# Compact floor scrubbing robot

**Who and why**
- Clinics, cafés and small shops mop by hand because larger machines don't fit between their furniture.
- They need a robot that sweeps, scrubs and dries hard floors unattended.
- Cleaning-machine dealers sell, demonstrate and repair it.

**Volume and cost**
- 1,500 a year.
- Factory cost €2,500, with tooling spread over three years.

**Size and mass**
- At most 600 mm long and 500 mm wide; it must pass a 600 mm gap.
- At most 650 mm high while cleaning.
- At most 30 kg empty.

**Work**
- At least 600 m² an hour.
- 3 hours on a charge, at a mean draw of 170 W.
- At least 8 litres of clean water, and room to take back one whole fill.
- Grit is collected in the same pass and emptied without tools.
- Whatever scrubs or dries the floor comes off for rinsing without tools.

**Driving and safety**
- Climbs and holds on a 10 per cent ramp with a 20 kg payload.
- Stops before stairs from full speed, and at an emergency stop.
- Meets IEC 63327.
- Staff can push it by hand when it is off, with a hold at least 600 mm above the floor that takes 200 N.

**Fits**
- Dealers' chargers: 25.6 V nominal packs, 29.2 V, 13 A, three-pole round plug with a pilot contact, socket in a 13 mm hole.

**Environment**
- Indoors, 5 to 40 °C, wet floors, mild detergent, daily use.

**Our shop and suppliers**
- Own assembly, machining and sheet-metal work. Regular suppliers for plastics (moulded, formed, printed), castings, forgings, extrusions, springs, rubber, tube work, coatings and electronics.

**Design reasoning**

## What the brief asks of the machine

Loaded, the robot weighs 26 + 20 = 46 kg. A 10 per cent ramp pulls with 46 × 9.81 × 0.0995 = 45 N. Rolling adds about 9 N and squeegee drag 13 N, so it needs 67 N to clean uphill. At 0.6 m/s, 600 m² an hour needs a scrubbed width of 278 mm; I take 327 mm. The 600 mm length decides most of the layout.

## Fitting sweeping, scrubbing and drying into 600 mm

From front to rear come caster, rollers, grit tray, drive wheels and squeegee. A side brush in the square right corner reaches the edges.

| Choice | Taken | Alternative | Why it loses |
|---|---|---|---|
| Scrubbing | two opposed rollers, 161 mm long together | one 327 mm disc | 166 mm longer: 706 mm overall, and it doesn't lift grit |
| Drive | motors inside the wheels | two geared motors inboard, about 110 mm each | leaves 26 mm between them; the squeegee arm needs 125 |
| Push handle | slides up, then tilts | folds only | folded forward it runs into the lidar; folded back it sticks out 51 mm behind the squeegee and catches on furniture |
| Frame | bent sheet | castings | over 4,500 machines each €45,000 of tools adds €10; sheet needs none |

The cost aim settles the frame. It is 3 mm aluminium, about 3 kg. Steel of equal stiffness would be 2.1 mm thick, weigh twice as much and need a coating.

## Brushes that float, and grit that leaves them

The rollers are 80 mm across and 81 mm apart. Four gears of module 1 and 27 teeth span that pitch in three meshes, so the rollers turn opposite ways. A 12:48 belt drives the rear one.

The actuator only lifts the deck. At work the deck's weight of 26 N and a 19 N spring lie on the bristles. Over the 5 mm that the deck can drop for wear, the spring loses only 4 N. One guide runs in a 55 mm bush and the other in a slotted steady, so their spacing can't jam them.

The hood guides grit over the rear roller into a drawer. The drawer passes between roller and wheel, so its lower part is under 18 mm wide. Slots in its floor let water out ahead of the squeegee.

## Taking the water back

The squeegee is 360 mm wide, 16.5 mm beyond the bristles on each side. It swings 15 degrees each way to follow turns. Water has to rise to 488 mm, a column of 4.8 kPa; the blower seals at 6 kPa. An estimated 7.2 l/s through a 25 mm bore moves at 14.7 m/s, which should carry the water up.

The recovery tank lifts out through the top lid, between lidar and handle, and that limits its size. Flutes stiffen its flat walls against the suction. The clean tank stays in and is filled through a well in the top. It is rotationally moulded, which suits a closed shape and needs a cheaper tool than blow moulding.

## Torque and force on each axis

| Axis | Needed | Available |
|---|---|---|
| Drive wheel | 67 × 0.055 / 2 = 1.8 N m | 3 N m, 7 peak |
| Wheel brake | 45 × 0.055 / 2 = 1.2 N m | 3 N m |
| Rollers together | 45 × 0.3 × 0.04 = 0.54 N m | 0.9 N m |
| Deck lift, raised | 26 + 34 = 60 N | 150 N |
| Squeegee lift, raised | about 71 spring + 13 weight = 84 N | 150 N |
| Side brush | to be measured | 0.25 N m |

If the drive wheels carried the whole 46 kg, each would take 226 N, 38.5 mm outside its axle block. That puts 226 × 38.5 / 150 = 58 MPa into the hollow 12 mm axle. Stainless 303 yields at about 240 MPa. The tyre's middle lies between two 6001 bearings, so neither takes more than 226 N, against a static rating of about 2,300 N.

## A handle that vanishes

Stowed, the head lies in a recess in the top, below the lidar. It rises 205 mm on two 12 mm rods and tilts back 29 degrees. Sprung pads on the rods hold it at any height, with an estimated 25 N when wet against its weight of 13 N. A pin in each post's tail follows a slot in the upright, so the handle can't tilt until it is fully up; once it is tilted, a hook drops over the pin.

200 N square to the posts acts 247 mm from the pivot, and the pins 32 mm from it: 200 × 247 / 32 / 2 = 772 N on each pin. The hook pulls 15 degrees off that direction, so it carries about 800 N. The hook's face is square to the line from its own pivot, so this load doesn't open it.

## Materials and processes

| Pieces | Material | Process |
|---|---|---|
| Chassis | aluminium 5052 | laser, flat |
| Uprights, mast, camera and sensor brackets | aluminium 5052 | laser, bent |
| Yoke, its hangers, side brush bracket, door keepers | stainless | laser, bent |
| Latches | stainless 420 | laser, hardened |
| Handle rods | stainless 420 | turned, hardened, ground |
| Skirts, door, side shells | ABS | moulded, painted |
| Top, front panel, rear cover, handle head | PC-ABS | moulded black |
| Posts, deck hood, tray lid | aluminium 6063 | extruded, sawn, drilled |
| Sliders, axle blocks | aluminium 6061 | milled |
| Wheel shells, caster post | aluminium 6061 | turned |
| Axles, shafts, guides, carry bar | stainless 303 | turned |
| Roller plugs, squeegee body | PA6-GF30 | moulded |
| Gears | acetal | moulded |
| Tyres | polyurethane | moulded |
| Squeegee blades | natural rubber | compression moulded |
| Recovery tank; clean tank | PP; HDPE | injection; rotational |

The outer covers have walls of 2.5 to 3 mm, draft and rounded inside corners. Sheet bends have an inside radius of one thickness. The hood's extrusion includes its screw ports, so the end plates screw straight to it.

Motors, brakes, actuators, blower, pump, battery, caster, bristles, sensors, computer and wheel driver are bought.

## Seeing stairs and stopping

The front drop sensors look 26 degrees down and see the floor 369 mm ahead of the caster. Loaded on a 10 per cent descent, the brakes give (109 − 45) / 46 = 1.4 m/s². With 50 ms to set, a stop from 0.6 m/s takes 30 + 129 = 159 mm if the tyres grip. The red bar at the rear cuts the motors and sets the brakes.

## Wiring and hoses

The control board and computer sit on the mast behind the front panel, with the mast's sheet between them and the tanks. Leads run back along both sides of the battery. Each wheel's cable enters through its 7 mm axle bore; the screen's cable runs inside a post. The suction hose passes through a slot in the rear cover with room to follow the squeegee.

## Assembly and service

The chassis takes the blower, actuators, wheels and squeegee arm first. The deck is built on the bench and lifted in from below. Caster, side brush, battery and pump follow, then uprights, cradle, clean tank, mast and covers. Rollers, tray and squeegee go in last.

Users pull off the magnetic side door. The tray slides out, and two thumb screws free the rollers. Two knobs free the squeegee. The battery lies under the tank cradle, so changing it is a long dealer's job.

## Check against the brief

- **Length, width, gap:** met; 540 × 448 mm of 600 × 500, leaving 76 mm on each side.
- **Height cleaning:** met, 572 mm of 650, or 626 mm with the taller recovery tank.
- **Mass:** met, about 26 kg of 30.
- **Area:** met on straight runs; 0.327 × 0.6 × 3,600 = 706 m²/h. Turns and overlap use up part of the margin, so a real room is to be tested.
- **Run time and draw:** at the brief's 170 W a new pack of 21.6 Ah gives 553 × 0.95 / 170 = 3.1 h, where 20 Ah would last only 2.9 h. A tenth lost to age or cold leaves 2.8 h, a miss, so the pack must grow to about 24 Ah unless the buyer, still to be asked, counts only a new one at room temperature. The present 48 cells of 3.6 Ah, 26 mm across and 65 mm long, stand in staggered rows on 164 × 199 mm, so they fit in the 170 × 210 mm case under the cradle. The draw, an estimated 160 W, is still to be tested. Full suction and brush speed cut it to about 2 h.
- **Clean water:** met, 9.6 litres, or 8 once the tank matches the recovery tank. At the pump's full 0.4 l/min those 8 last only 20 minutes, or nine fills in 3 hours. A trial must find the least flow that cleans, and the buyer has yet to say how often staff can refill.
- **Taking back a whole fill:** missed. The sensor ends the run at about 6.4 litres. The recovery tank must take at least 8 litres before that, and the clean tank must shrink to the same fill. With 216 mm of depth below the sensor now, the recovery tank grows by 216 × 1.6 / 6.4 = 54 mm, and riser, lid and lidar must rise as much; whether the blower still lifts water up a column of 5.3 kPa is to be tested.
- **Grit:** emptying is met; the drawer comes out without tools, but its narrow foot needs rinsing. Whether the rollers throw the grit into it is to be tested.
- **Rinsing without tools:** met for rollers and squeegee. The side brush, which only sweeps, needs a key.
- **Ramp:** torque and brakes suffice; wet grip to be tested.
- **Stairs, emergency stop, IEC 63327:** to be tested.
- **Hold height:** met, about 690 mm against 600; still low for tall staff.
- **Pushing when off:** to be tested. The brakes stay on without power, so staff first have to free each wheel with the lever on its brake. A lever left like that would take the brake from the stair and emergency stops, so a switch beside each, in the same loop as the red bar's, keeps the motors off until both are back.
- **Temperature, wet floors, detergent, daily use:** to be tested.
- **200 N on the handle:** latched and pushed in the middle, each lock pin bends at 800 × 9.3 / 12.3 = 605 MPa, and hardened 420 takes 1,000. Pushed at one grip, a pin can see 1,110 MPa, so the 5 mm pins must become 6 mm, which lowers that to about 640; the moulded head is to be tested. Half raised, the same push puts up to 870 × 306 / 4 / 170 = 390 MPa into the rods, or about 715 from one grip. That may bend stainless 303 for good, so they are of hardened stainless 420, like the latches, which yields only above 1,000 MPa.
- **Charger:** met; 25.6 V pack, charged to 8 × 3.65 = 29.2 V through a 13 A three-pole socket with pilot in a 13 mm hole.
- **Cost:** not costed. The sheet frame and rotational tank serve it, but parts, assembly and tools must be added up against the €2,500 before release.

Other weak spots: the skirt has no travel, so speed drops to 0.15 m/s near obstacles. A kerb hit at full speed may bend the chassis at the caster. The lidars look over kerbs and the sonars aim above them, so the controller also slows the robot to 0.15 m/s for any kerb that the depth camera sees within 0.5 m. At 0.5 m/s² that takes (0.6² − 0.15²) / 2 / 0.5 = 0.34 m; whether the camera sees kerbs in time, a trial has to show.

## Open points

The model that follows doesn't have these changes yet, and they hold up the release:
- sizes of both tanks, with a higher lid and lidar
- 6 mm lock pins, with slots and hooks to suit
- a battery of about 24 Ah, unless the buyer counts only a new one at room temperature

design.py (build123d, millimetres) builds the pieces and their assembly, and ends with product, the parts list, where each made piece names the folder of its shop programs. Its other words: bodies: what moves as one, the first standing still; joins: how the copies of a body hold; joints: a tree, each at 0 in the pose drawn; stops: copies that meet at the end of a range; loops: pins that close a linkage; couples: gears, screws, belts and cables; followers: pushed along until they touch; rolls: how it runs on the floor; springs: their two ends; cables: drawn only; order: each copy with the way it comes from, and how far; show: about six seconds of the product at work; along: threaded on before the wire is fixed; in_place: wound, tied or threaded where it sits; carries: the load of its use; yearly: how many are made in a year; spec: the ratings, loads, sizes and flows of such a product; drives: what moves each axis; tools: tool points with their payload. Part 1 of 5:

FILE: design.py
"""Compact autonomous floor scrubber. It faces -x; its left side is -y."""
import math
from functools import cache

from build123d import *

CUT, KEEP = Mode.SUBTRACT, Mode.INTERSECT
ON = (Align.CENTER, Align.CENTER, Align.MIN)
X, Y, Z = Vector(1, 0, 0), Vector(0, 1, 0), Vector(0, 0, 1)
SIDES = (-1, 1)  # left, right
FAR = 600
WALL, THIN, SEAM, DRAFT, SLIGHT = 3, 2.5, 0.8, 1, 0.6  # the last two are degrees of draft
ROOT_R, THIN_ROOT_R, RIB_ROOT_R = 1.5, 1.2, 0.8  # inside corners of mouldings: half of a wall, of a thin wall, and at ribs
FRAME_T, BRACKET_T = 3, 2
CLEAR = {3: 3.4, 4: 4.5, 5: 5.5, 6: 6.6}  # clearance holes
PITCH = {3: 0.5, 4: 0.7, 5: 0.8, 6: 1, 8: 1.25, 10: 1.5}
CLINCH = {3: (4.2, 6.4, 1.5), 4: (5.4, 7.9, 2), 5: (6.4, 8.7, 2)}  # clinch nuts: hole, body, height
STANDOFF_D = {3: 4.2, 5: 7.1}  # clinch standoffs, and their holes

# Plans: corner circles anticlockwise (x, y, radius, radius of the side that follows or 0 if it is straight)
BODY_PLAN = [(-92, -91, 119, 0), (92, -105, 105, 276), (92, 105, 105, 0), (-92, 91, 119, 500)]
SKIRT_PLAN = [(-111, -97, 115, 0), (108, -100, 112, 300), (108, 100, 112, 0), (-181, 202, 28, 1000)]
WAIST_R = 72
WAIST_PLAN = [(-100, -104, WAIST_R, 0), (94, -108, WAIST_R, 220), (94, 108, WAIST_R, 0), (-100, 104, WAIST_R, 500)]
RECESS_PLAN = [(36, -151, 27, 0), (118, -144, 35, 383), (118, 144, 35, 0), (36, 151, 27, 0)]
HEAD_PLAN = [(-65, -141, 25, 0), (16, -136, 32, 380), (16, 136, 32, 0), (-65, 141, 25, 0)]

# Skirt
SKIRT_Z, SKIRT_EDGE_Z, SKIRT_TOP, WAIST_TOP = 44, 137, 143, 176
WAIST_FOOT = SKIRT_TOP + ROOT_R
SKIRT_LEAN, SKIRT_CHAMFER, SKIRT_SEAM_X = 10, 6, 94
SHUT_OFF = 4  # degrees that an edge leans where a mould's halves shut on each other
SKIRT_ARCH = [(100, 30), (100, SKIRT_Z), (120, SKIRT_Z, 8), (135, 90, 80), (152, 118, 25), (FAR, 118), (FAR, 30)]
DOOR_X, DOOR_TOP = -143, 120
DOOR_MAGNET_X, DOOR_MAGNET_Z, DOOR_PEG_Z, DOOR_RIBS = (-133.5, 85.5), (56, 104), 80, (56, 71, 89)
KEEPER_Y, KEEPER_T, KEEPER_WEB_X, KEEPER_DEPTH, KEEPER_FOOT, KEEPER_SCREW_X = -193, 2.5, 6, 20, (-183.5, -156), -4.5  # x is from the magnets
BUMP_Z = (118, 130)  # the strain strip lies at the wall's root
FRONT_SKIRT_SCREWS, WAIST_SCREWS = [(80, -188), (80, 188)], [(-165.5, -112), (-165.5, 112)]
REAR_SKIRT_SCREWS = [(166, -158), (166, 158), (216, -38), (216, 38)]
LIGHT_ARCS = {"front": 35, "rear": 21}  # half the angle that a guide covers
LIGHTS = [("front", WAIST_PLAN[0], -132), ("front", WAIST_PLAN[3], 132), ("rear", WAIST_PLAN[1], -68), ("rear", WAIST_PLAN[2], 68)]
LIGHT_GAP, LIGHT_W, LIGHT_WALL, LIGHT_BOARD_R, LIGHT_BOARD_W, LIGHT_BOARD_ARC = ROOT_R, 13.2, 1.5, 80, 8, 16

# Body
BODY_Z, BODY_TOP, TUCK_Z, TUCK_IN, TUCK_R, SLOT_TOP = 178, 545, 157, 13, 10, 174
BODY_TAPER, BODY_SHIFT = 5.9, 2.1  # degrees: the walls lean in, and the whole body leans back
PANEL_HALF = 82
TRIM_AT, TRIM_SLOPE, TRIM_W, TRIM_PROUD = (-184, 0, 413), 11.3, 6, 1.2
SHELL_SCREW_X, SHELL_SCREW_Z, SHELL_PEG = (-94, 66), 167, (23, 420)
PEG_D, GROMMET_HOLE = 10, 13
SONAR_Z, SONAR_ANGLE, SONAR_PITCH, SONAR_D, BEZEL_W = 199, 45, 20, 14, 22
SHELF_Z, LEDGE_Z, LID_REAR, LID_RIM, LID_CROWN = 515, 536, -8, 3, 3
FILLER_WELL, FILLER_FLOOR, FILLER_X, FILLER_D = (45, 140, -82, 82, 10), 500, 90, 52
TANK_PLAN = [(-88, -102, 50, 0), (-32, -138, 14, 0), (-32, 138, 14, 0), (-88, 102, 50, 0)]
STOP_X, STOP_SEAT, STOP_BAR, STOP_TRAVEL, STOP_SWITCH_Y = 198, 540, (80, 13, 6), 1.5, 24
FINGER_WELLS = [((-100, -50, 158, 200, 6), 520), ((STOP_X, 230, -12, 12, 4), 526)]  # plan and floor, under the lid's right edge and behind the stop bar
LIDAR_X, LIDAR_D, LIDAR_BASE_D, LIDAR_Z, LIDAR_TOP = -173, 62, 52, 546, 572
KERB_D, KERB_TOP, PANEL_GAP = 58.6, LIDAR_Z - 1.5, 1.5  # the lidar's head overhangs the kerb, and foam tape shuts the gap between ledge and front panel
POD_ROOT = [(-10, 502, 43, 0), (10, 502, 43, 0), (20, 580, 43, 0), (-20, 580, 43, 0)]  # across y and z
POD_NOSE = [(-4, 496, 28, 0), (4, 496, 28, 0), (4, 580, 28, 0), (-4, 580, 28, 0)]
POD_FRONT, POD_FACE_R, POD_CHAMFER, POD_SCREWS = -211, 75, 3, [(-15, 510), (15, 510)]
POD_LIP = 0.8  # the root's edge is so thick where it meets the skin
POD_FLARE = (-203, 34, 541), (-3, 5, -3)  # a point and the normal of the facet under the roof
SMILE_Z, SMILE_R, SMILE_ARC, SMILE_W = 506, 26, 63, 6
SMILE_BACK = 1.2  # its lens reaches so far into the pod
CAMERA_MOUTH = (-42, 42, 367, 424, 8)
CAMERA_BACK_X, CAMERA_KNEE_Z, CAMERA_SILL_Z, CAMERA_TILT = -168, 398, 384, 35
PANEL_WINDOWS = [(-29, 29, 402, 419, 4), (-27, 27, 385.5, 396.5, 4)]
VENTS = [(-40, 40, z, z + 4.5, 1.8) for z in range(300, 390, 12)]
PANEL_SCREWS, PANEL_PEGS = [(-62, 495), (62, 495)], [(-64, 215), (64, 215)]
REAR_SCREWS = [(y, z) for y in (-62, 62) for z in (255, 425)]
SOCKET_X, SWITCH_AT, SOCKET_AT, HOSE_SLOT = 216, (33, 210), (59, 210), (-76, -28, 188, 228, 18)
HINGE_AT, HINGE_Y, HINGE_BASE_X, HINGE_LEAF_X, HINGE_HALF, HINGE_REACH, LID_OPEN = (-4, 545.5), 88, -4.5, -28, 12, 27, 95

# Frame
CHASSIS_Z = 133
FLOOR_Z = CHASSIS_Z + FRAME_T
UPRIGHT_Y, TOWER_X, RAIL_X, TOWER_TOP = 140.2, (10, 128), -110, 505
MAST_X, REAR_X = -146, 172
TOP_SCREWS = {"mast": [(-157.5, -48), (-157.5, 48)], "side": [(24, -157), (24, 157)], "rear": [(157.5, -91), (157.5, 91)]}

# Handle
PIVOT_X, PIVOT_Z, POST_Y, HANDLE_TILT, HANDLE_TRAVEL = 101, 488, 155, 29, 205
POST_W, POST_T, POST_R, POST_TAIL, POST_LENGTH, POST_SOCKET, POST_PORT = 26, 14, 4, 38, 234, 14, 9
CHEEK_FROM, CHEEK_TO = 20, 68
HEAD_T, HEAD_SEAM, HEAD_SPLIT = 26, 19, 13  # the halves meet at the seam, their bosses at the split
HEAD_SCREWS = [(-78, -137), (-78, 0), (-78, 137), (43, -124), (43, 124)]
HEAD_GRIP, HEAD_GROOVE = (-69, 32, 117, 141, 10), (-41, 27, 72, 80, 3.5)
HEAD_RIBS, HEAD_RIB_HALF = (-55, -20, 20), 170
SCREEN = (-66, 42, -88, 88, 4)

ROD_X, ROD_D, SLIDER_W, SLIDER_Z, SLIDER_X = PIVOT_X - 40, 12, 23, (-86, 14), (-68, 12)  # slider sizes from the pivot
FORK_X, FORK_W, DOWEL_D, DETENT_Z, DETENT_DEPTH, BALL_D = -31, 14.5, 5, -52, 1.5, 6
SLIDER_CHAMFER, SLIDER_RELIEF = 2.5, ((-8, -32), 24)
PAD_Z, PAD_L, PAD_DENT, PLUG_SCREW_L = -25, 5, 0.2, 6  # a sprung pad rubs on each rod, and holds the handle at any height
LOCK_R, LOCK_SLOT, LOCK_PIN_L = 32, 5.6, 26  # the pin in a post's tail, and its way in the upright
LATCH_AT, LATCH_T, LATCH_SHOULDER, LATCH_OPEN, LATCH_PLAY = (22, 476), 2.5, 3, 6, 0.15  # a hook inside each upright drops over that pin
LATCH_HALF, LATCH_LEVER, LATCH_STOP_R, LATCH_SPRING_U, LATCH_PIN_D = 9, (14, 24, 46), 38, 22, 3  # along and across the latch, from its pivot
LATCH_WELL, LATCH_FLOOR, LATCH_SLOT = (36, 76, 126, 144, 4), 509, (39.5, 56.5, 136.6, 140.8, 1)  # a finger reaches its lever in this well of the shelf
ROD_FOOT = PIVOT_Z + SLIDER_Z[0] - HANDLE_TRAVEL

# Drive wheels and caster
AXLE_X, WHEEL_R, WHEEL_Y, WHEEL_W = 114, 55, 123, 46
RIM_R, RIM_BORE_R, RIM_Z, HUB_R, COVER_SCREW_R = 50, 42, (10, 42), 18, 46  # along the axle from the hub's end
AXLE_D, AXLE_END, AXLE_SEAT, AXLE_FLAT, AXLE_BORE = 12, -31, (14, 34), 5, 7
BLOCK_W, BLOCK_T, BLOCK_Y, BLOCK_SCREW_X, BLOCK_HOLE = 40, 20, 102, 12, (36, 20)
BRAKE_D, BRAKE_Z, BRAKE_DISC_D, BRAKE_DISC_Z, BRAKE_HOLE, HUB_FLAT, HUB_FLAT_L = 71, (-11, 8), 56, (2, 5), (13, 20), 16.5, 7
CASTER_X, CASTER_TRAIL, CASTER_R, CASTER_TOP = -174, 15, 31, 72
CASTER_POST_D, CASTER_FLANGE_T, CASTER_SCREW_AT = 72, 10, (15, 26)  # the rear pair of screws goes through the mast's foot too

# Side brush
BRUSH_AT, BRUSH_R, BRUSH_TUFTS, BRUSH_MOTOR_Z, BRUSH_HUB_R = (-178, 186), 47, 12, 64, 20
BRUSH_BRACKET_SCREWS = [(-185, 140), (-171, 140)]
BRUSH_BEND = 2.5  # the middle of a tuft's tip reaches so far under the floor

# Roller deck
ROLLER_X, ROLLER_R, ROLLER_HALF, CORE_R, PLUG_R = (-84, -3), 40, 166, 28, 29
CORE_CHAMFER = 1  # leads the plugs in, and clears the radius under their flanges
DECK_X, DECK_HALF, PLATE_T = sum(ROLLER_X) / 2, 168, 3
LIFT_UP, LIFT_DOWN, DECK_SPARE = 20, 5, 1  # both actuators, from where bristles and blades just touch the floor
HOOD_R, VALLEY_Z, VALLEY_T, HOOD_LIP, THROW = 43, 73, 10, 33, 35  # the lip sends debris over the rear roller, rising at THROW degrees
HOOD_PORTS = [(-108, 80.5), (-6, 95.5)]
MOTOR_Z, MOTOR_SCREW_R, HOUSING_D, HOUSING_SCREW_R, SHAFT_D, SHAFT_FLAT, HEX = 95, 15, 36, 14.5, 8, 3.2, 14
GEAR_MODULE, GEAR_TEETH, GEAR_W, GEAR_Y, BELT_Y, BELT_W, PULLEY_TEETH = 1, 27, 8, 173, 185, 9, (12, 48)
MOTOR_HOLES, BELT_TAKE_UP = [(u * MOTOR_SCREW_R / math.sqrt(2), v * MOTOR_SCREW_R / math.sqrt(2)) for u, v in ((1, 1), (-1, 1), (-1, -1), (1, -1))], 1  # the motor slides so far each way
COVER_PLAN = [(ROLLER_X[0], ROLLER_R, 24, 0), (ROLLER_X[1], ROLLER_R, CORE_R, 0), *[(DECK_X + u, MOTOR_Z + v, 6, 0) for u, v in MOTOR_HOLES[:2]]]  # no lower than the roller's core
COVER_SCREWS, COVER_DEPTH, COVER_SEAT, COVER_GAP = [(-64, 68), (DECK_X, 24.5), (-24, 70)], 28, 3.5, 0.7  # the gap holds a gasket
SPRAY_AT, SPRAY_JETS, SPRAY_PITCH, SPRAY_HALF, SPRAY_INLET, SPRAY_CLIP_Y = (-131, 120), 8, 40, 152, 120, 84
GUIDE_Y, GUIDE_D, GUIDE_TOP, BUSH_FLANGE, BUSH_L, BRIDGE_SCREW_Y, LIFT_PIN_Z = 58, 10, 197, 6, 55, 38, 101
BUSH_SCREW_Y, STEADY_SLOT, MOTOR_WINDOW = 14.5, (13, 10.3), (DECK_X - 23, DECK_X + 23, 84, 172, 6)  # the right guide runs in a bush, the left one in a slot

# Debris tray: a drawer that passes between the lifted rear roller and the left wheel, and through the door
TRAY_Y, TRAY_Z, TRAY_WALL, TRAY_SILL, TRAY_RAMP = (-181, 192), (14, 117.2), 1.8, 90, (38, 19)  # the floor rises at the door's end
TRAY_SECTION = [(39, TRAY_Z[0], 5), (55.8, TRAY_Z[0], 5), (56.4, 70, 30), (72.3, 96.6, 6), (72.5, TRAY_Z[1]), (24.5, TRAY_Z[1]), (24.8, 92.8, 6), (38.4, 76, 30)]
RUNNER_X, RUNNER_T, TRAY_ENDS, TRAY_GRIP = (10.4, 76.5), 3, (-198, 197), (28, 68, 18)  # the grip: from, to and depth
RAIL_T, RAIL_PLAY, RAIL_LIPS, RAIL_HALF, RAIL_DROP = 2.5, 0.4, (16, 73.4), 196, 16
TRAY_MAGNET_AT, TRAY_MAGNET_Z, TRAY_SCREWS = (48, -188.5), TRAY_Z[1] - 2.7, [(x, s * 95) for x in (22, 66) for s in SIDES]
TRAY_DRAIN, TRAY_DRAIN_Y = (9, 2.5), [y for y in range(-135, 181, 15) if abs(y) > 15]  # slots in its floor let the water out, ahead of the squeegee

# Squeegee
SQUEEGEE_PLAN = [(60, -66, 110, 0), (176, -66, 110, 250), (176, 66, 110, 0), (60, 66, 110, 0)]
SQUEEGEE_INNER, SQUEEGEE_TOP, SQUEEGEE_OUT, SQUEEGEE_TIP = (56, 206), 62, 7, ((176, 169), (193, 185))
CARRIER_TIP = 1.8  # its open ends lean back by so much
BLADE_T, BLADE_TIP_X, BLADE_TOP, BLADE_LAY = 2.5, 172, SQUEEGEE_TOP - WALL, 2.5
SQUEEGEE_SCREWS = [(x, s * y) for x, y in ((208, 162), (256, 113), (274, 75)) for s in SIDES]
KNOBS, PORT_X, HOSE_D = [(281, -42), (281, 42)], 285, 25
ARM_Z, WASHER_T = SQUEEGEE_TOP, 0.8
YOKE_Z = ARM_Z + FRAME_T + WASHER_T
YOKE_PIVOT, YOKE_HALF, SQUEEGEE_ROD_X = (90, YOKE_Z + 15), 20, 190
SWING_X, SWING_GUIDE_R, SWING, SPRING_AT, SPRING_TAB_Y = 72, 78, 15, (110, YOKE_Z + 8), 59.5
JOCKEY_X, JOCKEY_R, JOCKEY_Y, JOCKEY_W, JOCKEY_SET, SNORKEL_Z = 233, 15, 65, 12, 2, 6.5  # each wheel is set up or down in a slot
# These heights are those at work: the arm is level on its wheels, and the blades lie over by BLADE_LAY from end to end. At rest it is lifted until their tips just touch.
SQUEEGEE_TILT = round(math.degrees(math.atan2(BLADE_LAY, BLADE_TIP_X - YOKE_PIVOT[0])), 2)

# Machine bay and tanks
BATTERY, BATTERY_Z, STRAP_X, STRAP_SCREW_Y, PAD_X = (-25, 145, -105, 105, 5), (140, 220), 50, 121, (10, 125)
BATTERY_STOP_Y, BATTERY_PLAY = 28, 0.5  # two stops stand before the pack and two behind it
BLOWER_AT, BLOWER_D, BLOWER_TOP, SUCTION_AT, HOSE_Z = (-95, 62), 76, 206, (-50, -122.5), 188
EXHAUST_D, EXHAUST_DROP = 28, 15
PUMP_AT, VALVE_AT, OUTLET_AT, DUMP_AT, COCK_AT = (9, 120), (80, 120), (116, 112), (140, 115), (150, 116)
PUMP_HOLES, VALVE_HOLES, FOOT_T = [(-22, 8), (22, -8)], [(-12.5, -6), (12.5, 6)], 3
DRAINS, DRAIN_D, DRAIN_Z = [(158, 0), (-92, -60)], 12, 214  # for spilt water, one under each tank
CRADLE_Z, CRADLE_RIM, CRADLE_LEGS = 226, 246, [(-85, -124), (-85, 124), (157, -55), (157, 55)]
TANK_Z, TANK_TOP, PIPE_D, PIPE_TOP, FLOAT_AT, FILTER_D = 231, 524, 33, 500, (-70, 108), 55
RISER_D, RISER_TOP, FLOAT_TOP = 29.4, 488, 521  # the riser's 25 bore keeps the air at 14 m/s and more, which carries the water up
FLUTES = [(*x, y - 8, y + 8, 5) for x, row in (((-33, 0), (-74, -26, 26, 74)), ((-160, -123), (-30, 30))) for y in row]  # stiffen the rear and the front wall against the suction
FLUTE_TOP, TANK_LID_RIBS = 510, (-105, -60, 60, 105)
CARRY_Z, CARRY_D, CARRY_X, CARRY_L = 500, 12, -78, 114.3
FLOAT_PLAN = [(*BLOWER_AT, 22, 0), (*FLOAT_AT, 27, 0)]
CLEAN_TANK, CLEAN_Z, CLEAN_WALL, NECK_TOP, NECK_BORE = (0, 163, -133, 133, 24), (237, 488), 3.5, 492, 40
SLEEVE_FLANGE, SLEEVE_T, SLEEVE_DEPTH = 66, 2, 20
LEVEL_SENSOR, FULL_AT, LOW_AT = (20, 4), (-56, 450), (-43.5, 258)  # size; y and z at the recovery tank, just before its ball shuts, and at the clean tank's foot
BOARD_SIZE, BOARD_Z, BOARD_HOLES, BOARD_X = (150, 104), 298, (140, 94), MAST_X - 7
COMPUTER_SCREWS = [(y, z) for y in (-47, 47) for z in (183, 228)]
DRIVER_SCREWS = [(y, z) for y in (-25, 25) for z in (257, 423)]
CAMERA_SCREWS, CAMERA_SCREW_Y, LINE_LIDAR_Z = [(-22, 367), (22, 367)], 22, 390
LIDAR_SCREWS, LIDAR_WAY_X = [(-187, 0), (-165, -13), (-165, 13)], -161
DROP_AT, DROP_Y, DROP_TILT, DROP_SCREW_Z, DROP_NOTCH_Z = (-169, 175), 66, 64, 151, 160  # the front pair looks out of the lit slot, and sees the floor 369 ahead of the trailing caster
SIDE_DROPS, REAR_DROPS = [(117, -181), (117, 181)], [(186, -128), (186, 128)]  # these look down beside the drive wheels, and 72 behind their axle
DROP_BEAM, FRONT_DROP_SWITCH, DOWN_DROP_SWITCH = 5, 500, 150  # degrees, to pass the wheels' covers; floor that lies further off than these distances counts as a drop
FOOT_SCREWS = {"side": [(x, s * 157) for s in SIDES for x in (-85, -5, 100)], "mast": [(-159, -44), (-159, 44)], "rear": [(188, -58), (188, 58)]}
KEEPER_SCREW_Y, HANGER_SCREW_AT = (-177.5, -168.5), (11, 35)
CABLE_WAYS = {"wheel": [(183, -84), (183, 84)], "brake": [(148, -138), (148, 138)], "front": [(-150, -100), (-150, 100)], "water": [(SPRAY_AT[0], SPRAY_INLET)]}
CABLE_CLIP_X, CABLE_CLIP_Z = (22, 112), 215
SOCKETS = {  # y and z of the control board's connectors
    "supply": (66, 328), "wheels": (66, 311), "rollers": (66, 291), "blower": (66, 270),
    "side brush": (50, 254), "pump": (38, 254), "valve": (26, 254), "right lights": (15, 254), "right drop": (2, 254), "bump": (-14, 254), "left drop": (-29, 254), "left lights": (-42, 254),
    "deck lift": (-67, 266), "squeegee lift": (-67, 278), "stop": (-67, 290), "computer": (-67, 305), "left sonars": (-67, 324), "smile": (-54, 342), "recovery level": (-41, 342),
    "clean level": (-27, 342), "right sonars": (-11, 342), "brakes": (-55, 254), "charger": (-41, 306)}


# ---------------------------------------------------------------- shapes that many pieces share

def tan(degrees):
    return math.tan(math.radians(degrees))


def polar(radius, degrees):
    return Vector(radius * math.cos(math.radians(degrees)), radius * math.sin(math.radians(degrees)))


def at(point, way=Z):
    """A place whose z axis points the given way."""
    way = Vector(way).normalized()
    across = Y if abs(way.X) > 0.999 else (X - way * way.X).normalized()
    return Plane(Vector(point), across, way).location


def along_x(x=0):
    """Sketch axes y and z."""
    return Plane((x, 0, 0), Y, X)


def along_y(y=0):
    """Sketch axes x and z; its normal points to -y."""
    return Plane((0, y, 0), X, -Y)


def rect(x0, x1, y0, y1, r):
    return [(x0 + r, y0 + r, r, 0), (x1 - r, y0 + r, r, 0), (x1 - r, y1 - r, r, 0), (x0 + r, y1 - r, r, 0)]


def sided_rect(plan, side):
    """A rectangle of the right side, or its twin on the left."""
    x0, x1, y0, y1, r = plan
    return rect(x0, x1, *sorted((side * y0, side * y1)), r)


def outline(plan, inset=0):
    """The closed line round a plan's corner circles, moved inward by inset."""
    sides = []
    for (x, y, r, bulge), (x2, y2, r2, _) in zip(plan, plan[1:] + plan[:1]):
        a, b = Vector(x, y), Vector(x2, y2)
        run, way = (b - a).length, (b - a).normalized()
        out = Vector(way.Y, -way.X)
        if bulge:
            foot = ((bulge - r) ** 2 - (bulge - r2) ** 2 + run ** 2) / (2 * run)
            centre = a + way * foot - out * math.sqrt((bulge - r) ** 2 - foot ** 2)
            first, last = (a - centre).normalized(), (b - centre).normalized()
        else:
            centre, slope = None, (r - r2) / run
            first = last = way * slope + out * math.sqrt(1 - slope ** 2)
        sides.append((a, r, first, b, r2, last, centre, bulge))
    edges = []
    for before, (a, r, first, b, r2, last, centre, bulge) in zip(sides[-1:] + sides, sides):
        start, end = a + first * (r - inset), b + last * (r2 - inset)
        turn = first - before[5]
        edges.append(Edge.make_three_point_arc(a + before[5] * (r - inset), a + Vector(turn.Y, -turn.X).normalized() * (r - inset), start))
        edges.append(Edge.make_three_point_arc(start, centre + (first + last).normalized() * (bulge - inset), end) if bulge else Edge.make_line(start, end))
    return Wire(edges)


def stack(plan, levels, plane=Plane.XY):
    """A solid through a plan at each (height, inset) or (height, inset, shift along x)."""
    return Solid.make_loft([plane * Pos(shift[0] if shift else 0, 0, z) * outline(plan, inset) for z, inset, *shift in levels], ruled=True)


def drafted(plan, start, end, inset=0, draft=DRAFT, plane=Plane.XY):
    """A plan drawn from start to end, narrowing toward the end; a negative draft widens it."""
    return stack(plan, sorted([(start, inset), (end, inset + abs(end - start) * tan(draft))]), plane)


def polygon(points):
    """A face through (u, v) or (u, v, corner radius)."""
    face = Face(Wire.make_polygon([p[:2] for p in points]))
    for u, v, r in (p for p in points if len(p) == 3):
        face = face.fillet_2d(r, [min(face.vertices(), key=lambda corner: math.dist((corner.X, corner.Y), (u, v)))])
    return face if face.normal_at().Z > 0 else -face


def prism(shape, plane=Plane.XY, start=-FAR, end=FAR):
    """A polygon or face drawn straight along a plane's normal."""
    face = polygon(shape) if isinstance(shape, list) else shape
    return Solid.extrude(plane.offset(start) * face, plane.z_dir * (end - start))


def slab(x=(-FAR, FAR), y=(-FAR, FAR), z=(-FAR, 2 * FAR)):
    (x0, x1), (y0, y1), (z0, z1) = sorted(x), sorted(y), sorted(z)
    return Solid.make_box(x1 - x0, y1 - y0, z1 - z0, Plane((x0, y0, z0)))


def taper(d, start, end, draft=DRAFT):
    """A round boss or core pin on the z axis, d across at start and narrowing toward the end."""
    length = abs(end - start)
    return Solid.make_cone(d / 2, d / 2 - length * tan(draft), length, Plane((0, 0, start), X, Z * (end - start)))


def rod(d, start, end):
    return Solid.make_cylinder(d / 2, abs(end - start), Plane((0, 0, min(start, end))))


def turned(profile):
    """A solid of revolution about z through (radius, z) or (radius, z, corner radius)."""
    return Solid.revolve(Plane.XZ * polygon(profile), 360, Axis.Z)


def rim(solid, end, axis=Axis.Z):
    """The edges round a solid's first (0) or last (-1) face along an axis."""
    return solid.faces().filter_by(axis).sort_by(axis)[end].outer_wire().edges()


def corners(solid, where, hollow=True):
    """A solid's sharp inside corners, or its outside ones, whose middles pass a test."""
    sides, found = {}, []
    for face in solid.faces():
        for edge in face.edges():
            sides.setdefault(edge, []).append(face)
    for edge, faces in sides.items():
        if len(faces) == 2 and edge.length > 0.01 and where(middle := edge @ 0.5):
            one, other = [face.normal_at(middle) for face in faces]
            if one.get_angle(other) > 26 and solid.solid().is_inside(middle + (one - other).normalized() * 0.05) == hollow:
                found.append(edge)
    return found


def level(*heights):
    return lambda point: any(abs(point.Z - z) < 0.01 for z in heights)


def rounded(solid, end, radius):
    """A solid with a radius round its bottom (0) or its top (-1)."""
    return solid.solid().fillet(radius, rim(solid, end))


def eased(room, radius, where):
    """The room inside a moulding with its edges rounded, which so gives the walls' corners their radius."""
    return room.solid().fillet(radius, corners(room, where, False))


def screw_well(depth, screw=4, floor=THIN):
    """Feature: a boss whose foot stands on z = 0 of each place, sunk from depth above it for a screw's head."""
    bore = 2 * screw + 0.6
    add(taper(bore + 2 * 2, 0, depth, -SLIGHT))
    add(taper(bore, floor, depth + 20, -SLIGHT), mode=CUT)
    add(rod(CLEAR[screw], -1, floor + 1), mode=CUT)


# ---------------------------------------------------------------- the skin, from which the covers are cut

@cache
def skirt_form(inset=0):
    """Skirt and waist; an inset gives the room inside, open above and below."""
    past, knee = bool(inset), inset * 0.4
    lean = lambda z: inset + SKIRT_LEAN * (z - SKIRT_Z) / (SKIRT_EDGE_Z - SKIRT_Z)
    levels = [(SKIRT_Z - past, lean(SKIRT_Z - past)), (SKIRT_EDGE_Z - knee, lean(SKIRT_EDGE_Z - knee)), (SKIRT_TOP - inset, SKIRT_LEAN + SKIRT_CHAMFER + knee)]
    form = stack(SKIRT_PLAN, levels).fuse(drafted(WAIST_PLAN, SKIRT_EDGE_Z, WAIST_TOP + past, inset))
    form = form.fillet(ROOT_R + inset, corners(form, level(SKIRT_TOP - inset)))
    return eased(form, ROOT_R, level(SKIRT_EDGE_Z - knee, SKIRT_TOP - inset)) if inset == WALL else form


def body_level(z, inset=0):
    return z, inset + (z - BODY_Z) * tan(BODY_TAPER), (z - BODY_Z) * tan(BODY_SHIFT)


@cache
def body_form(inset=0, top=BODY_TOP + 20):
    """The body, tucked in toward the lit slot."""
    form = stack(BODY_PLAN, [(TUCK_Z - 2, TUCK_IN + inset * 1.2), (BODY_Z, inset), body_level(top, inset)])
    return form.fillet(TUCK_R - inset, form.edges().filter_by(lambda edge: abs(edge.center().Z - BODY_Z) < 0.01))


def trim_plane(rise=0):
    return Plane(TRIM_AT, Vector(1, 0, tan(TRIM_SLOPE)), Vector(-tan(TRIM_SLOPE), 0, 1)).offset(rise)


def above_trim(rise):
    return prism(Face.make_rect(2 * FAR, 2 * FAR), trim_plane(rise), 0, FAR)


def below_slot():
    """What lies under the body's lower edge, which rises in front."""
    return prism([(-FAR, 0), (FAR, 0), (FAR, TUCK_Z), (-150, TUCK_Z, 40), (-188, SLOT_TOP, 30), (-FAR, SLOT_TOP)], along_y())


def head_recess(inset):
    return rounded(stack(RECESS_PLAN, [(SHELF_Z - inset, -inset), (BODY_TOP - inset, -inset - 5)]), 0, 8 + inset)


def top_wells(inset):
    """The filler's well, and those for fingers and latches."""
    wells = [(rect(*FILLER_WELL), FILLER_FLOOR, SHELF_Z, 2), *[(rect(*plan), floor, BODY_TOP, DRAFT) for plan, floor in FINGER_WELLS], *[(sided_rect(LATCH_WELL, s), LATCH_FLOOR, SHELF_Z, 2) for s in SIDES]]
    return [rounded(drafted(plan, floor - inset, top + 1, -inset, -draft), 0, ROOT_R + inset) for plan, floor, top, draft in wells]


@cache
def top_form(inset=0):
    """The body's top with the recess for the handle's head, the filler's well and the lid's ledge."""
    mouth = Pos(0, 0, BODY_TOP - inset) * outline(RECESS_PLAN, -inset - 5)
    with BuildPart() as recess:
        add(head_recess(inset))
        add(stack(RECESS_PLAN, [(BODY_TOP - inset, -40), (BODY_TOP + 30, -40)]))
        fillet(recess.edges().filter_by(lambda edge: mouth.distance_to(edge.center()) < 0.01), 8 - inset)
    with BuildPart() as top:
        add(stack(BODY_PLAN, [body_level(TRIM_AT[2] - 20, inset), body_level(BODY_TOP - 1.5 - inset, inset), (BODY_TOP - inset, *body_level(BODY_TOP, inset + 1.2)[1:])]))
        add(recess.part, mode=CUT)
        add(drafted(stop_plan(), STOP_SEAT - inset, BODY_TOP + 1, -0.6 - inset * 1.5, -2, Plane((STOP_X, 0, 0))), mode=CUT)
        add(top_wells(inset), mode=CUT)
        if inset:
            add(prism([(-FAR, LEDGE_Z - inset), (HINGE_AT[0] + 3.5 + inset / 2, LEDGE_Z - inset), (HINGE_AT[0] + 4 + inset / 2, FAR), (-FAR, FAR)], along_y()), mode=CUT)
        else:
            add(rounded(lid_well(0), 0, RIB_ROOT_R), mode=CUT)
    return top.part


def top_room():
    """The room under the top, its corners rounded; behind the handle's recess it follows the outside."""
    behind = RECESS_PLAN[1][0] + RECESS_PLAN[0][2]
    room = stack(BODY_PLAN, [body_level(TRIM_AT[2] - 20, WALL), body_level(BODY_TOP - 1.5 - WALL, WALL)]) - head_recess(WALL)
    room = eased(room, ROOT_R, lambda point: SHELF_Z - 5 < point.Z < BODY_TOP - 5)
    room = room.cut(slab(x=(-FAR, FILLER_X), z=(LEDGE_Z - WALL, FAR)), *top_wells(WALL))
    room = eased(room, ROOT_R, lambda point: point.X < behind and point.Z > FILLER_FLOOR)
    ledge, ends = LEDGE_Z - WALL, RECESS_PLAN[3][1] + 6  # a slot cores the ridge behind the lid, and pockets its ends
    slot = prism([(0.9, ledge - 2), (2.6, ledge - 2), (1.9, ledge + 4, 0.4), (1.05, ledge + 4, 0.4)], along_y(), -ends - 2, ends + 2)
    pockets = [top_form(WALL) & slab((0, 20), (s * ends, s * FAR), (ledge - 2, FAR)) for s in SIDES]
    return [room & slab(x=(-FAR, behind)), top_form(WALL) & slab(x=(behind, FAR)), slot, *pockets]


def lid_well(inset, rear=HINGE_AT[0] + 3.5, bottom=LEDGE_Z, draft=2):
    _, edge, shift = body_level(BODY_TOP, LID_RIM + inset)
    high = BODY_TOP + 10
    well = stack(BODY_PLAN, [(z, edge + (BODY_TOP - z) * tan(draft), shift) for z in (bottom, high)])
    return well & prism([(-FAR, bottom - 1), (rear, bottom - 1), (rear + (high - bottom) * tan(draft), high + 1), (-FAR, high + 1)], along_y())


def door_opening(gap=0):
    return prism([(DOOR_X + gap, 0), (SKIRT_SEAM_X + 20, 0), (SKIRT_SEAM_X + 20, DOOR_TOP - gap), (DOOR_X + 1.5 + gap, DOOR_TOP - gap, 6 - gap)], along_y(), 150, FAR)


def waist_end(end, z=WAIST_FOOT):
    """x of the front (-1) or the rear (1) skirt's end, which leans from the waist's foot up."""
    return SKIRT_SEAM_X + end * (SEAM / 2 + (z - WAIST_FOOT) * tan(SHUT_OFF))


def skirt_part(end):
    """The room that the front (-1) or the rear (1) skirt has."""
    return prism([(waist_end(end), 0), (waist_end(end), WAIST_FOOT), (waist_end(end, FAR), FAR), (end * FAR, FAR), (end * FAR, 0)], along_y())


def light_places(kind=None):
    return [Pos(x, y, SKIRT_TOP) * Rot(0, 0, turn) for name, (x, y, *_), turn in LIGHTS if kind in (None, name)]


def skirt(end, screws, lights):
    with BuildPart() as shell:
        add(skirt_form())
        add(skirt_form(WALL), mode=CUT)
        add(skirt_part(end), mode=KEEP)
        with Locations(*[(x, y, FLOOR_Z) for x, y in screws]):
            add(taper(12, 0, SKIRT_TOP - FLOOR_Z - 1, -DRAFT))
            add(taper(8.4, 3.5, 20, -DRAFT), mode=CUT)
            add(rod(CLEAR[4], -1, 5), mode=CUT)
        with Locations(*light_places(lights)):  # wire way under each light
            add(Pos(polar(LIGHT_BOARD_R, LIGHT_BOARD_ARC + 2)) * rod(4, -WALL - 1, 1), mode=CUT)
    return shell.part


def make_front_skirt():
    with BuildPart() as part:
        add(skirt(-1, FRONT_SKIRT_SCREWS, "front"))
        with Locations(*WAIST_SCREWS):  # inside the waist, screwed from under the chassis
            add(taper(7.6, FLOOR_Z, WAIST_TOP, -SLIGHT))
            add([taper(3.5, FLOOR_Z, FLOOR_Z + 15, SLIGHT), taper(5.4, WAIST_TOP, FLOOR_Z + 17, SLIGHT)], mode=CUT)
        add(door_opening(), mode=CUT)
        add([*map(shell_boss_notch, SHELL_SCREW_X), *drop_notches()], mode=CUT)
    return part.part


def drop_notches(end=-165):
    half, top = 14, WAIST_TOP + 5
    mouth = half + (top - DROP_NOTCH_Z) * tan(SHUT_OFF)
    section = lambda y: [(y - half, DROP_NOTCH_Z, 3), (y + half, DROP_NOTCH_Z, 3), (y + mouth, top), (y - mouth, top)]
    return [prism(section(s * DROP_Y), along_x(), -190, end) for s in SIDES]


def shell_boss_notch(x):
    low = SHELL_SCREW_Z - 8.5
    return prism([(x - 8.5, low, 8), (x + 8.5, low, 8), (x + 10, WAIST_TOP + 5), (x - 10, WAIST_TOP + 5)], along_y())


def make_rear_skirt():
    with BuildPart() as part:
        add(skirt(1, REAR_SKIRT_SCREWS, "rear"))
        add(prism(SKIRT_ARCH, along_y()), mode=CUT)
    return part.part


def door_magnet_places():
    return [at((x, KEEPER_Y, z), -Y) for x in DOOR_MAGNET_X for z in DOOR_MAGNET_Z]


def make_service_door():
    with BuildPart() as part:
        with Locations(*door_magnet_places()):
            add(taper(13.4, 0, 20, -DRAFT))
        with Locations(*[at((x, KEEPER_Y, DOOR_PEG_Z), -Y) for x in DOOR_MAGNET_X]):  # pegs in the keepers carry the door
            add(taper(4.2, -4, 20, -DRAFT))
        crest = KEEPER_Y - 3
        add([prism([(crest, z - 0.65), (crest, z + 0.65), (crest - 20, z + 1), (crest - 20, z - 1)], along_x(), *DOOR_MAGNET_X) for z in DOOR_RIBS])
        add(skirt_form(WALL / 2), mode=KEEP)
        add((skirt_form() - skirt_form(WALL)) & door_opening(SEAM) & skirt_part(-1))
        fillet(corners(part.part, lambda point: point.Y < KEEPER_Y - 4 and any(math.dist((point.X, point.Z), (x, z)) < 7.5 for x in DOOR_MAGNET_X for z in DOOR_MAGNET_Z)), RIB_ROOT_R)
        with Locations(*door_magnet_places()):
            add(rod(10.1, 0, 3), mode=CUT)
        add([place * taper(8.6, 3, 20) & skirt_form(WALL) for place in door_magnet_places()], mode=CUT)
    return part.part


def light_form(arc, inset=0):
    inner, outer = WAIST_R + LIGHT_GAP + inset, WAIST_R + LIGHT_GAP + LIGHT_W - inset
    section = polygon([(inner - 0.2 * bool(inset), -inset), (outer, -inset), (outer - 0.5, 6.5 - inset, 2.4 - inset), (inner + 0.3, 10 - inset, 2.4 - inset)])
    half = arc - math.degrees(inset / LIGHT_BOARD_R)
    ring = Solid.revolve(Plane.XZ * section, 2 * arc + 10, Axis.Z).rotate(Axis.Z, -arc - 5)
    ends = [Rot(0, 0, s * half) * Rot(s * 2, 0, 0) * slab(x=(0, 200), y=(0, s * 40), z=(-20, 20)) for s in SIDES]
    return ring.cut(*ends)


def light_guide(kind):
    with BuildPart() as part:
        add(light_form(LIGHT_ARCS[kind] + 1))
        add(light_form(LIGHT_ARCS[kind] + 1, LIGHT_WALL), mode=CUT)
    return part.part


def make_front_light_guide():
    return light_guide("front")


def make_rear_light_guide():
    return light_guide("rear")


def sonar_place(side):
    """On the body's front corner, z pointing out of the skin."""
    _, inset, shift = body_level(SONAR_Z)
    x, y, r, _ = BODY_PLAN[0]
    out = Vector(-polar(1, SONAR_ANGLE).X, side * polar(1, SONAR_ANGLE).Y)
    way = out + Z * (tan(BODY_TAPER) - out.X * tan(BODY_SHIFT))
    return Plane(Vector(x + shift, side * abs(y), SONAR_Z) + out * (r - inset), Z.cross(out), way).location


def sonar_eyes(side):
    return [sonar_place(side) * Pos(s * SONAR_PITCH / 2, 0, 0) for s in SIDES]


def shell_wells(side):
    return [at((x, side * (UPRIGHT_Y + FRAME_T), SHELL_SCREW_Z), Y * side) for x in SHELL_SCREW_X]


@cache
def side_shell_moulding():
    """The left shell before its sonar holes are drilled."""
    screws = shell_wells(-1)
    peg = at((SHELL_PEG[0], -UPRIGHT_Y + 3, SHELL_PEG[1]), -Y)
    with BuildPart() as part:
        with Locations(*screws):
            add(taper(12.4, 0, 70, -SLIGHT))
        with Locations(peg):
            add(taper(PEG_D, 0, 70, -SLIGHT))
        add(body_form(WALL / 2), mode=KEEP)
        add(body_form() - body_form(WALL))
        add(slab(y=(-FAR, -PANEL_HALF - SEAM / 2)), mode=KEEP)
        add([above_trim(-TRIM_W / 2), below_slot()], mode=CUT)
        with Locations(*screws):
            add(taper(8.4, THIN, 80, -SLIGHT), mode=CUT)
            add(rod(CLEAR[4], -1, 5), mode=CUT)
        with Locations(peg):
            add(taper(PEG_D - 3.2, 0, 44, SLIGHT), mode=CUT)
    return part.part


def make_left_side_shell():
    with BuildPart() as part:
        add(side_shell_moulding())
        with Locations(*sonar_eyes(-1)):
            add(rod(SONAR_D, -8, 3), mode=CUT)
    return part.part


def make_right_side_shell():
    with BuildPart() as part:
        add(mirror(make_left_side_shell(), Plane.XZ, mode=Mode.PRIVATE))
    return part.part


@cache
def left_trim():
    with BuildPart() as part:
        add(body_form(-TRIM_PROUD) - body_form(WALL))
        add(above_trim(-TRIM_W / 2), mode=KEEP)
        add(above_trim(TRIM_W / 2 - SEAM), mode=CUT)
        add(slab(y=(-FAR, -PANEL_HALF - SEAM / 2)), mode=KEEP)
    return part.part


def make_left_trim():
    return left_trim()


def make_right_trim():
    with BuildPart() as part:
        add(mirror(left_trim(), Plane.XZ, mode=Mode.PRIVATE))
    return part.part


def make_sonar_bezel():
    with BuildPart() as part:
        r = BEZEL_W / 2
        add(drafted([(-SONAR_PITCH / 2, 0, r, 0), (SONAR_PITCH / 2, 0, r, 0)], -4, 1.6, draft=3))
        fillet(rim(part.part, -1), 1)
        add(sonar_place(-1).inverse() * body_form(-0.05), mode=CUT)
        with Locations(*[(s * SONAR_PITCH / 2, 0) for s in SIDES]):
            add(taper(SONAR_D + 0.3, -5, 3, -DRAFT), mode=CUT)
    return part.part


def post_slot(side):
    near, far = POST_Y - POST_T / 2 - THIN - 1, POST_Y + POST_T / 2 + 0.6
    rear = PIVOT_X + (SHELF_Z + 4 - PIVOT_Z) * tan(HANDLE_TILT) + POST_W / 2 / polar(1, HANDLE_TILT).X
    return rect(PIVOT_X - POST_W / 2 - 1.5, rear, *sorted((side * near, side * far)), 2)


def panel_opening():
    """The front panel's share of the upper shell's wall and rim."""
    share = slab(x=(-FAR, -100), y=(-PANEL_HALF - SEAM / 2, PANEL_HALF + SEAM / 2))
    return [share - body_form(WALL + PANEL_GAP), share & slab(z=(LEDGE_Z, FAR))]


def kerb(d=KERB_D, draft=DRAFT):
    return Pos(LIDAR_X, 0, 0) * taper(d, LEDGE_Z - WALL, KERB_TOP, draft)


def latch_slots(grow=0):
    return [drafted(sided_rect(LATCH_SLOT, s), LATCH_FLOOR + 1, LATCH_FLOOR - WALL - (0 if grow else 0.2), -grow) for s in SIDES]


def hinge_screws(leaf):
    """x and y of the screws in the fixed (0) or the moving (1) leaves."""
    return [(HINGE_LEAF_X if leaf else HINGE_BASE_X, s * HINGE_Y + dy) for s in SIDES for dy in ((-7, 7) if leaf else (-23, 23))]


def make_upper_shell():
    with BuildPart() as part:
        add(top_form())
        add(top_room(), mode=CUT)
        add(above_trim(TRIM_W / 2), mode=KEEP)
        add(panel_opening(), mode=CUT)
        add(kerb() & body_form(0.3))  # keeps water on the ledge out of the electronics bay
        add([kerb(LIDAR_BASE_D + 1.6, -DRAFT), *latch_slots()], mode=CUT)
        fillet(corners(part.part, lambda point: level(LEDGE_Z)(point) and point.X < -100 and abs(point.Y) < KERB_D), RIB_ROOT_R)
        add(drafted(TANK_PLAN, LEDGE_Z + 1, LEDGE_Z - 5, -2), mode=CUT)
        add([drafted(post_slot(s), SHELF_Z + 6, SHELF_Z - 3.2) for s in SIDES], mode=CUT)
        with Locations(*[(x, y, TOWER_TOP) for x, y in TOP_SCREWS["side"] + TOP_SCREWS["rear"]]):
            screw_well(SHELF_Z - TOWER_TOP - 1)
        fillet(corners(part.part, lambda point: level(SHELF_Z - WALL)(point) and any(math.dist((point.X, point.Y), screw) < 7 for screw in SHELL_TOP_SCREWS)), THIN_ROOT_R)
        countersink(on(LEDGE_Z, TOP_SCREWS["mast"]))
        with Locations(*[(x, y, LEDGE_Z) for x, y in hinge_screws(0)]):
            add(taper(6, -1, -10))
            add(taper(2.4, 0, -8.4, SLIGHT), mode=CUT)
        with Locations((FILLER_X, 0, FILLER_FLOOR)):
            add(rod(FILLER_D, -5, 1), mode=CUT)
        with Locations(*on(STOP_SEAT, pair(STOP_X, 0, STOP_SWITCH_Y))):
            add(rod(12.2, -WALL - 0.1, 1), mode=CUT)  # 12 mm panel holes of the stop switches
    return part.part


def stop_plan():
    return rect(-STOP_BAR[1] / 2, STOP_BAR[1] / 2, -STOP_BAR[0] / 2, STOP_BAR[0] / 2, 6)


def make_stop_bar():
    plan, height = stop_plan(), STOP_BAR[2]
    with BuildPart() as part:
        add(drafted(plan, 0, height, draft=3))
        fillet(rim(part.part, -1), 2.5)
        add(rounded(drafted(plan, -1, height - 1.8, 1.6, 3), -1, RIB_ROOT_R), mode=CUT)
        with Locations(*pair(0, 0, STOP_SWITCH_Y)):
            add(taper(7, height - 1.5, 1))
            add(rod(4.2, 0, height - 2), mode=CUT)
    return part.part


def crown(inset=0):
    top, half = BODY_TOP + LID_CROWN - inset, 180
    arc = Edge.make_three_point_arc((-half, top - LID_CROWN), (0, top), (half, top - LID_CROWN))
    return prism(Face(Wire([arc, *Wire.make_polygon([arc @ 1, (half, SHELF_Z), (-half, SHELF_Z), arc @ 0], close=False).edges()])), along_x())

def lid_form(inset=0):
    low = LEDGE_Z - bool(inset)
    form = lid_well(SEAM + inset + 0.6, LID_REAR - inset, low, -DRAFT) & crown(inset)
    return form - Pos(LIDAR_X, 0, 0) * taper(LIDAR_D + 12 + 2 * inset, LEDGE_Z - 2, 560, -DRAFT)


def hinge_notches():
    low, high, half = LEDGE_Z - 1, LEDGE_Z + 5, HINGE_REACH + 1
    foot = half + (high - low) * tan(SHUT_OFF)
    return [prism([(y - foot, low), (y + foot, low), (y + half, high), (y - half, high)], along_x(), -17, 0) for y in (-HINGE_Y, HINGE_Y)]


def make_top_lid():
    ribs = [prism([(y - 0.6, BODY_TOP - 4), (y + 0.6, BODY_TOP - 4), (y + 0.8, 555), (y - 0.8, 555)], along_x()) for y in (-125, -55, 55, 125)]
    with BuildPart() as part:
        add(slab((-200, 0), (-170, 170), (LEDGE_Z, 550)))
        add(eased(crown(THIN - 0.05).cut(*ribs), THIN / 4, lambda point: abs(point.X) < 1 and abs(point.Y) < 130 and point.Z > BODY_TOP - 3), mode=CUT)
        with Locations(*[(x, y, LEDGE_Z + 2) for x, y in hinge_screws(1)]):
            add(taper(6, 0, 20, -DRAFT))
        add(lid_form(1.2), mode=KEEP)
        add(lid_form() - eased(lid_form(THIN), THIN_ROOT_R, lambda point: point.Z > LEDGE_Z))
        add(hinge_notches(), mode=CUT)
        with Locations(*[(x, y, LEDGE_Z + 2) for x, y in hinge_screws(1)]):
            add(taper(1.8, 0, 7.5, SLIGHT), mode=CUT)
    return part.part


def camera_recess(grow=0):
    """The stepped hollow in the front panel: a face that looks down, an upright one, and a sill."""
    back, reach = CAMERA_BACK_X + grow, 40
    knee, sill = CAMERA_KNEE_Z + grow * tan(CAMERA_TILT / 2), CAMERA_SILL_Z - grow * 0.55
    section = [(back, sill), (back, knee), (back - reach, knee + reach / tan(CAMERA_TILT)), (back - reach, sill - reach * tan(32))]
    hollow = prism(section, along_y()) & drafted(rect(*CAMERA_MOUTH), -200, back + 1, -grow - 1, 6, along_x())
    return eased(hollow, THIN_ROOT_R + grow, lambda point: point.X > -199)


POD_LAND_X = -171
SMILE_LAMP = at((POD_LAND_X, 0, 488), -X)


def make_front_panel():
    lands = facing(POD_LAND_X, POD_SCREWS, -X)
    with BuildPart() as part:
        add(camera_recess(THIN))
        with Locations(*[at((MAST_X, y, z), -X) for y, z in PANEL_SCREWS]):
            add(taper(7.6, 0, 40, -SLIGHT))
        with Locations(*[at((MAST_X + FRAME_T + 3, y, z), -X) for y, z in PANEL_PEGS]):
            add(taper(PEG_D, 0, 90, -SLIGHT))
        with Locations(*lands, SMILE_LAMP):
            add(taper(9, 0, 10, -DRAFT))
        add(body_form(WALL / 2), mode=KEEP)
        add(body_form() - body_form(WALL))
        add(slab(x=(-FAR, -100), y=(-PANEL_HALF + SEAM / 2, PANEL_HALF - SEAM / 2), z=(SLOT_TOP, BODY_TOP)), mode=KEEP)
        fillet(corners(part.part, lambda point: CAMERA_MOUTH[2] - 10 < point.Z < CAMERA_MOUTH[3] + 10), THIN_ROOT_R)
        fillet(corners(part.part, lambda point: point.Z < CAMERA_MOUTH[2] - 10), RIB_ROOT_R)
        add(camera_recess(), mode=CUT)
        add([drafted(rect(*window), -200, -160, plane=along_x()) for window in PANEL_WINDOWS], mode=CUT)
        add(drafted(rect(-KERB_D / 2 - 0.7, KERB_D / 2 + 0.7, LEDGE_Z - 14, BODY_TOP + 10, 3), -190, -160, plane=along_x()), mode=CUT)  # passes the lidar's foot and its kerb
        with Locations(*lands):
            add(taper(3.8, -1, 12, -SLIGHT), mode=CUT)
        with Locations(SMILE_LAMP):
            add(taper(5.05, 0, 12, -SLIGHT), mode=CUT)  # holds the smile's lamp
        with Locations(*[at((MAST_X, y, z), -X) for y, z in PANEL_SCREWS]):
            add(taper(3.4, 0, 23, SLIGHT), mode=CUT)
        with Locations(*[at((MAST_X + FRAME_T + 3, y, z), -X) for y, z in PANEL_PEGS]):
            add(taper(PEG_D - 3, 0, 69, SLIGHT), mode=CUT)
    return part.part


def pod_face(inset=0):
    return Pos(POD_FRONT + POD_FACE_R, 0, 0) * rod(2 * (POD_FACE_R - inset), 400, FAR)


@cache
def pod_form(inset=0):
    lean = Plane((-177 - POD_LIP, 0, 500), Y, Vector(1, 0, -tan(BODY_TAPER + BODY_SHIFT))).location * Pos(0, -500, 0)
    root = lean * stack(POD_ROOT, [(-10 + inset, 19 + inset * 0.5), (9 + inset, -15 + inset * 0.5)])
    nose = stack(POD_NOSE, [(POD_FRONT - 1, inset), (-165 + inset, inset - 13)], along_x()) & pod_face(inset)
    face = nose.faces().filter_by(GeomType.CYLINDER).sort_by(Axis.X)[0]
    nose = nose.chamfer(POD_CHAMFER - inset * 0.6, None, face.edges())
    (x, y, z), way = POD_FLARE
    flare = slab((x + 2 + inset, -168 + inset), (-57, 57), (z - 25, z + 10)).cut(*[at((x, s * y, z), (way[0], s * way[1], way[2])) * slab((-90, 90), (-90, 90), (-inset, 90)) for s in SIDES])
    roof = prism([(-FAR, 400), (0, 400), (0, BODY_TOP - inset + 3), (-FAR, BODY_TOP - inset - 7.5)], along_y())
    if inset != THIN:
        return root.fuse(nose, flare) & roof
    root, nose, flare = [eased(room & roof, THIN_ROOT_R, lambda point: point.Z > z + 0.5 and (abs(point.Y) > 5 or point.X < x)) for room in (root, nose, flare)]
    return root.fuse(nose, flare)


def smile(grow=0, start=POD_FRONT - 5, end=POD_FRONT + 14):
    with BuildSketch() as face:
        with BuildLine():
            arc = CenterArc((0, SMILE_Z), SMILE_R, 270 - SMILE_ARC, 2 * SMILE_ARC)
        SlotArc(arc, SMILE_W + 2 * grow)
    return prism(face.face(), along_x(), start, end)


def make_lidar_pod():
    form, bosses = pod_form().solid(), [at((-170, y, z), -X) for y, z in POD_SCREWS]
    with BuildPart() as part:
        with Locations(*bosses):
            add(taper(6.4, 0, 45, -SLIGHT))
        add(pod_face(1.2), mode=KEEP)
        add(form.fillet(THIN_ROOT_R, corners(form, lambda point: point.X < -175 and point.Z < POD_FLARE[0][2] - 1)) - pod_form(THIN))
        skin = Pos(-POD_LIP, 0, 0) * body_form()
        add(skin, mode=CUT)
        add([Solid.extrude(face, X * POD_LIP) for face in (part.part.shell() & skin.shell()).faces()])
        fillet(corners(part.part, lambda point: point.X < POD_FRONT + 6 and any(math.dist((point.Y, point.Z), screw) < 4 for screw in POD_SCREWS)), RIB_ROOT_R)
        add(smile(0.1), mode=CUT)
        add(Pos(LIDAR_X, 0, 0) * rod(LIDAR_BASE_D + 1, LEDGE_Z, FAR), mode=CUT)
        with Locations(*bosses):
            add(taper(2.9, 0, 34, SLIGHT), mode=CUT)
    return part.part


def make_smile_light():
    with BuildPart() as part:
        add(smile() & pod_face(-0.4))
        add(pod_face(THIN + SMILE_BACK), mode=CUT)
    return part.part


def socket_well(grow=0):
    y0, y1, z = SWITCH_AT[0] - 14, SOCKET_AT[0] + 14, SWITCH_AT[1]
    well = drafted(rect(y0, y1, z - 15, z + 15, 5), SOCKET_X - grow, 250, -grow, -2, along_x())
    return well.fillet(THIN_ROOT_R + grow, rim(well, 0, Axis.X))


def make_rear_cover():
    bosses = [at((REAR_X + FRAME_T, y, z), X) for y, z in REAR_SCREWS]
    with BuildPart() as part:
        add(socket_well(THIN))
        with Locations(*bosses):
            add(taper(12.4, 0, 70, -SLIGHT))
        add(body_form(WALL / 2), mode=KEEP)
        add(body_form() - body_form(WALL))
        fillet(corners(part.part, lambda point: point.X > 100), THIN_ROOT_R)
        add(slab(x=(100, FAR), y=(-PANEL_HALF + SEAM / 2, PANEL_HALF - SEAM / 2), z=(TUCK_Z, FAR)), mode=KEEP)
        add([above_trim(TRIM_W / 2 - SEAM), socket_well(), drafted(rect(*HOSE_SLOT), 245, 205, plane=along_x())], mode=CUT)
        add([drafted(rect(*vent), 235, 210, plane=along_x()) for vent in VENTS], mode=CUT)
        with Locations(*bosses):
            add(taper(8.4, THIN, 80, -SLIGHT), mode=CUT)
            add(rod(CLEAR[4], -1, 5), mode=CUT)
        with Locations(at((SOCKET_X, *SWITCH_AT), X)):
            Box(19.2, 12.9, 8, mode=CUT)
        with Locations(at((SOCKET_X, *SOCKET_AT), X)):
            Cylinder(6.6, 8, mode=CUT)  # 13 mm panel hole of an SP13 socket
    return part.part
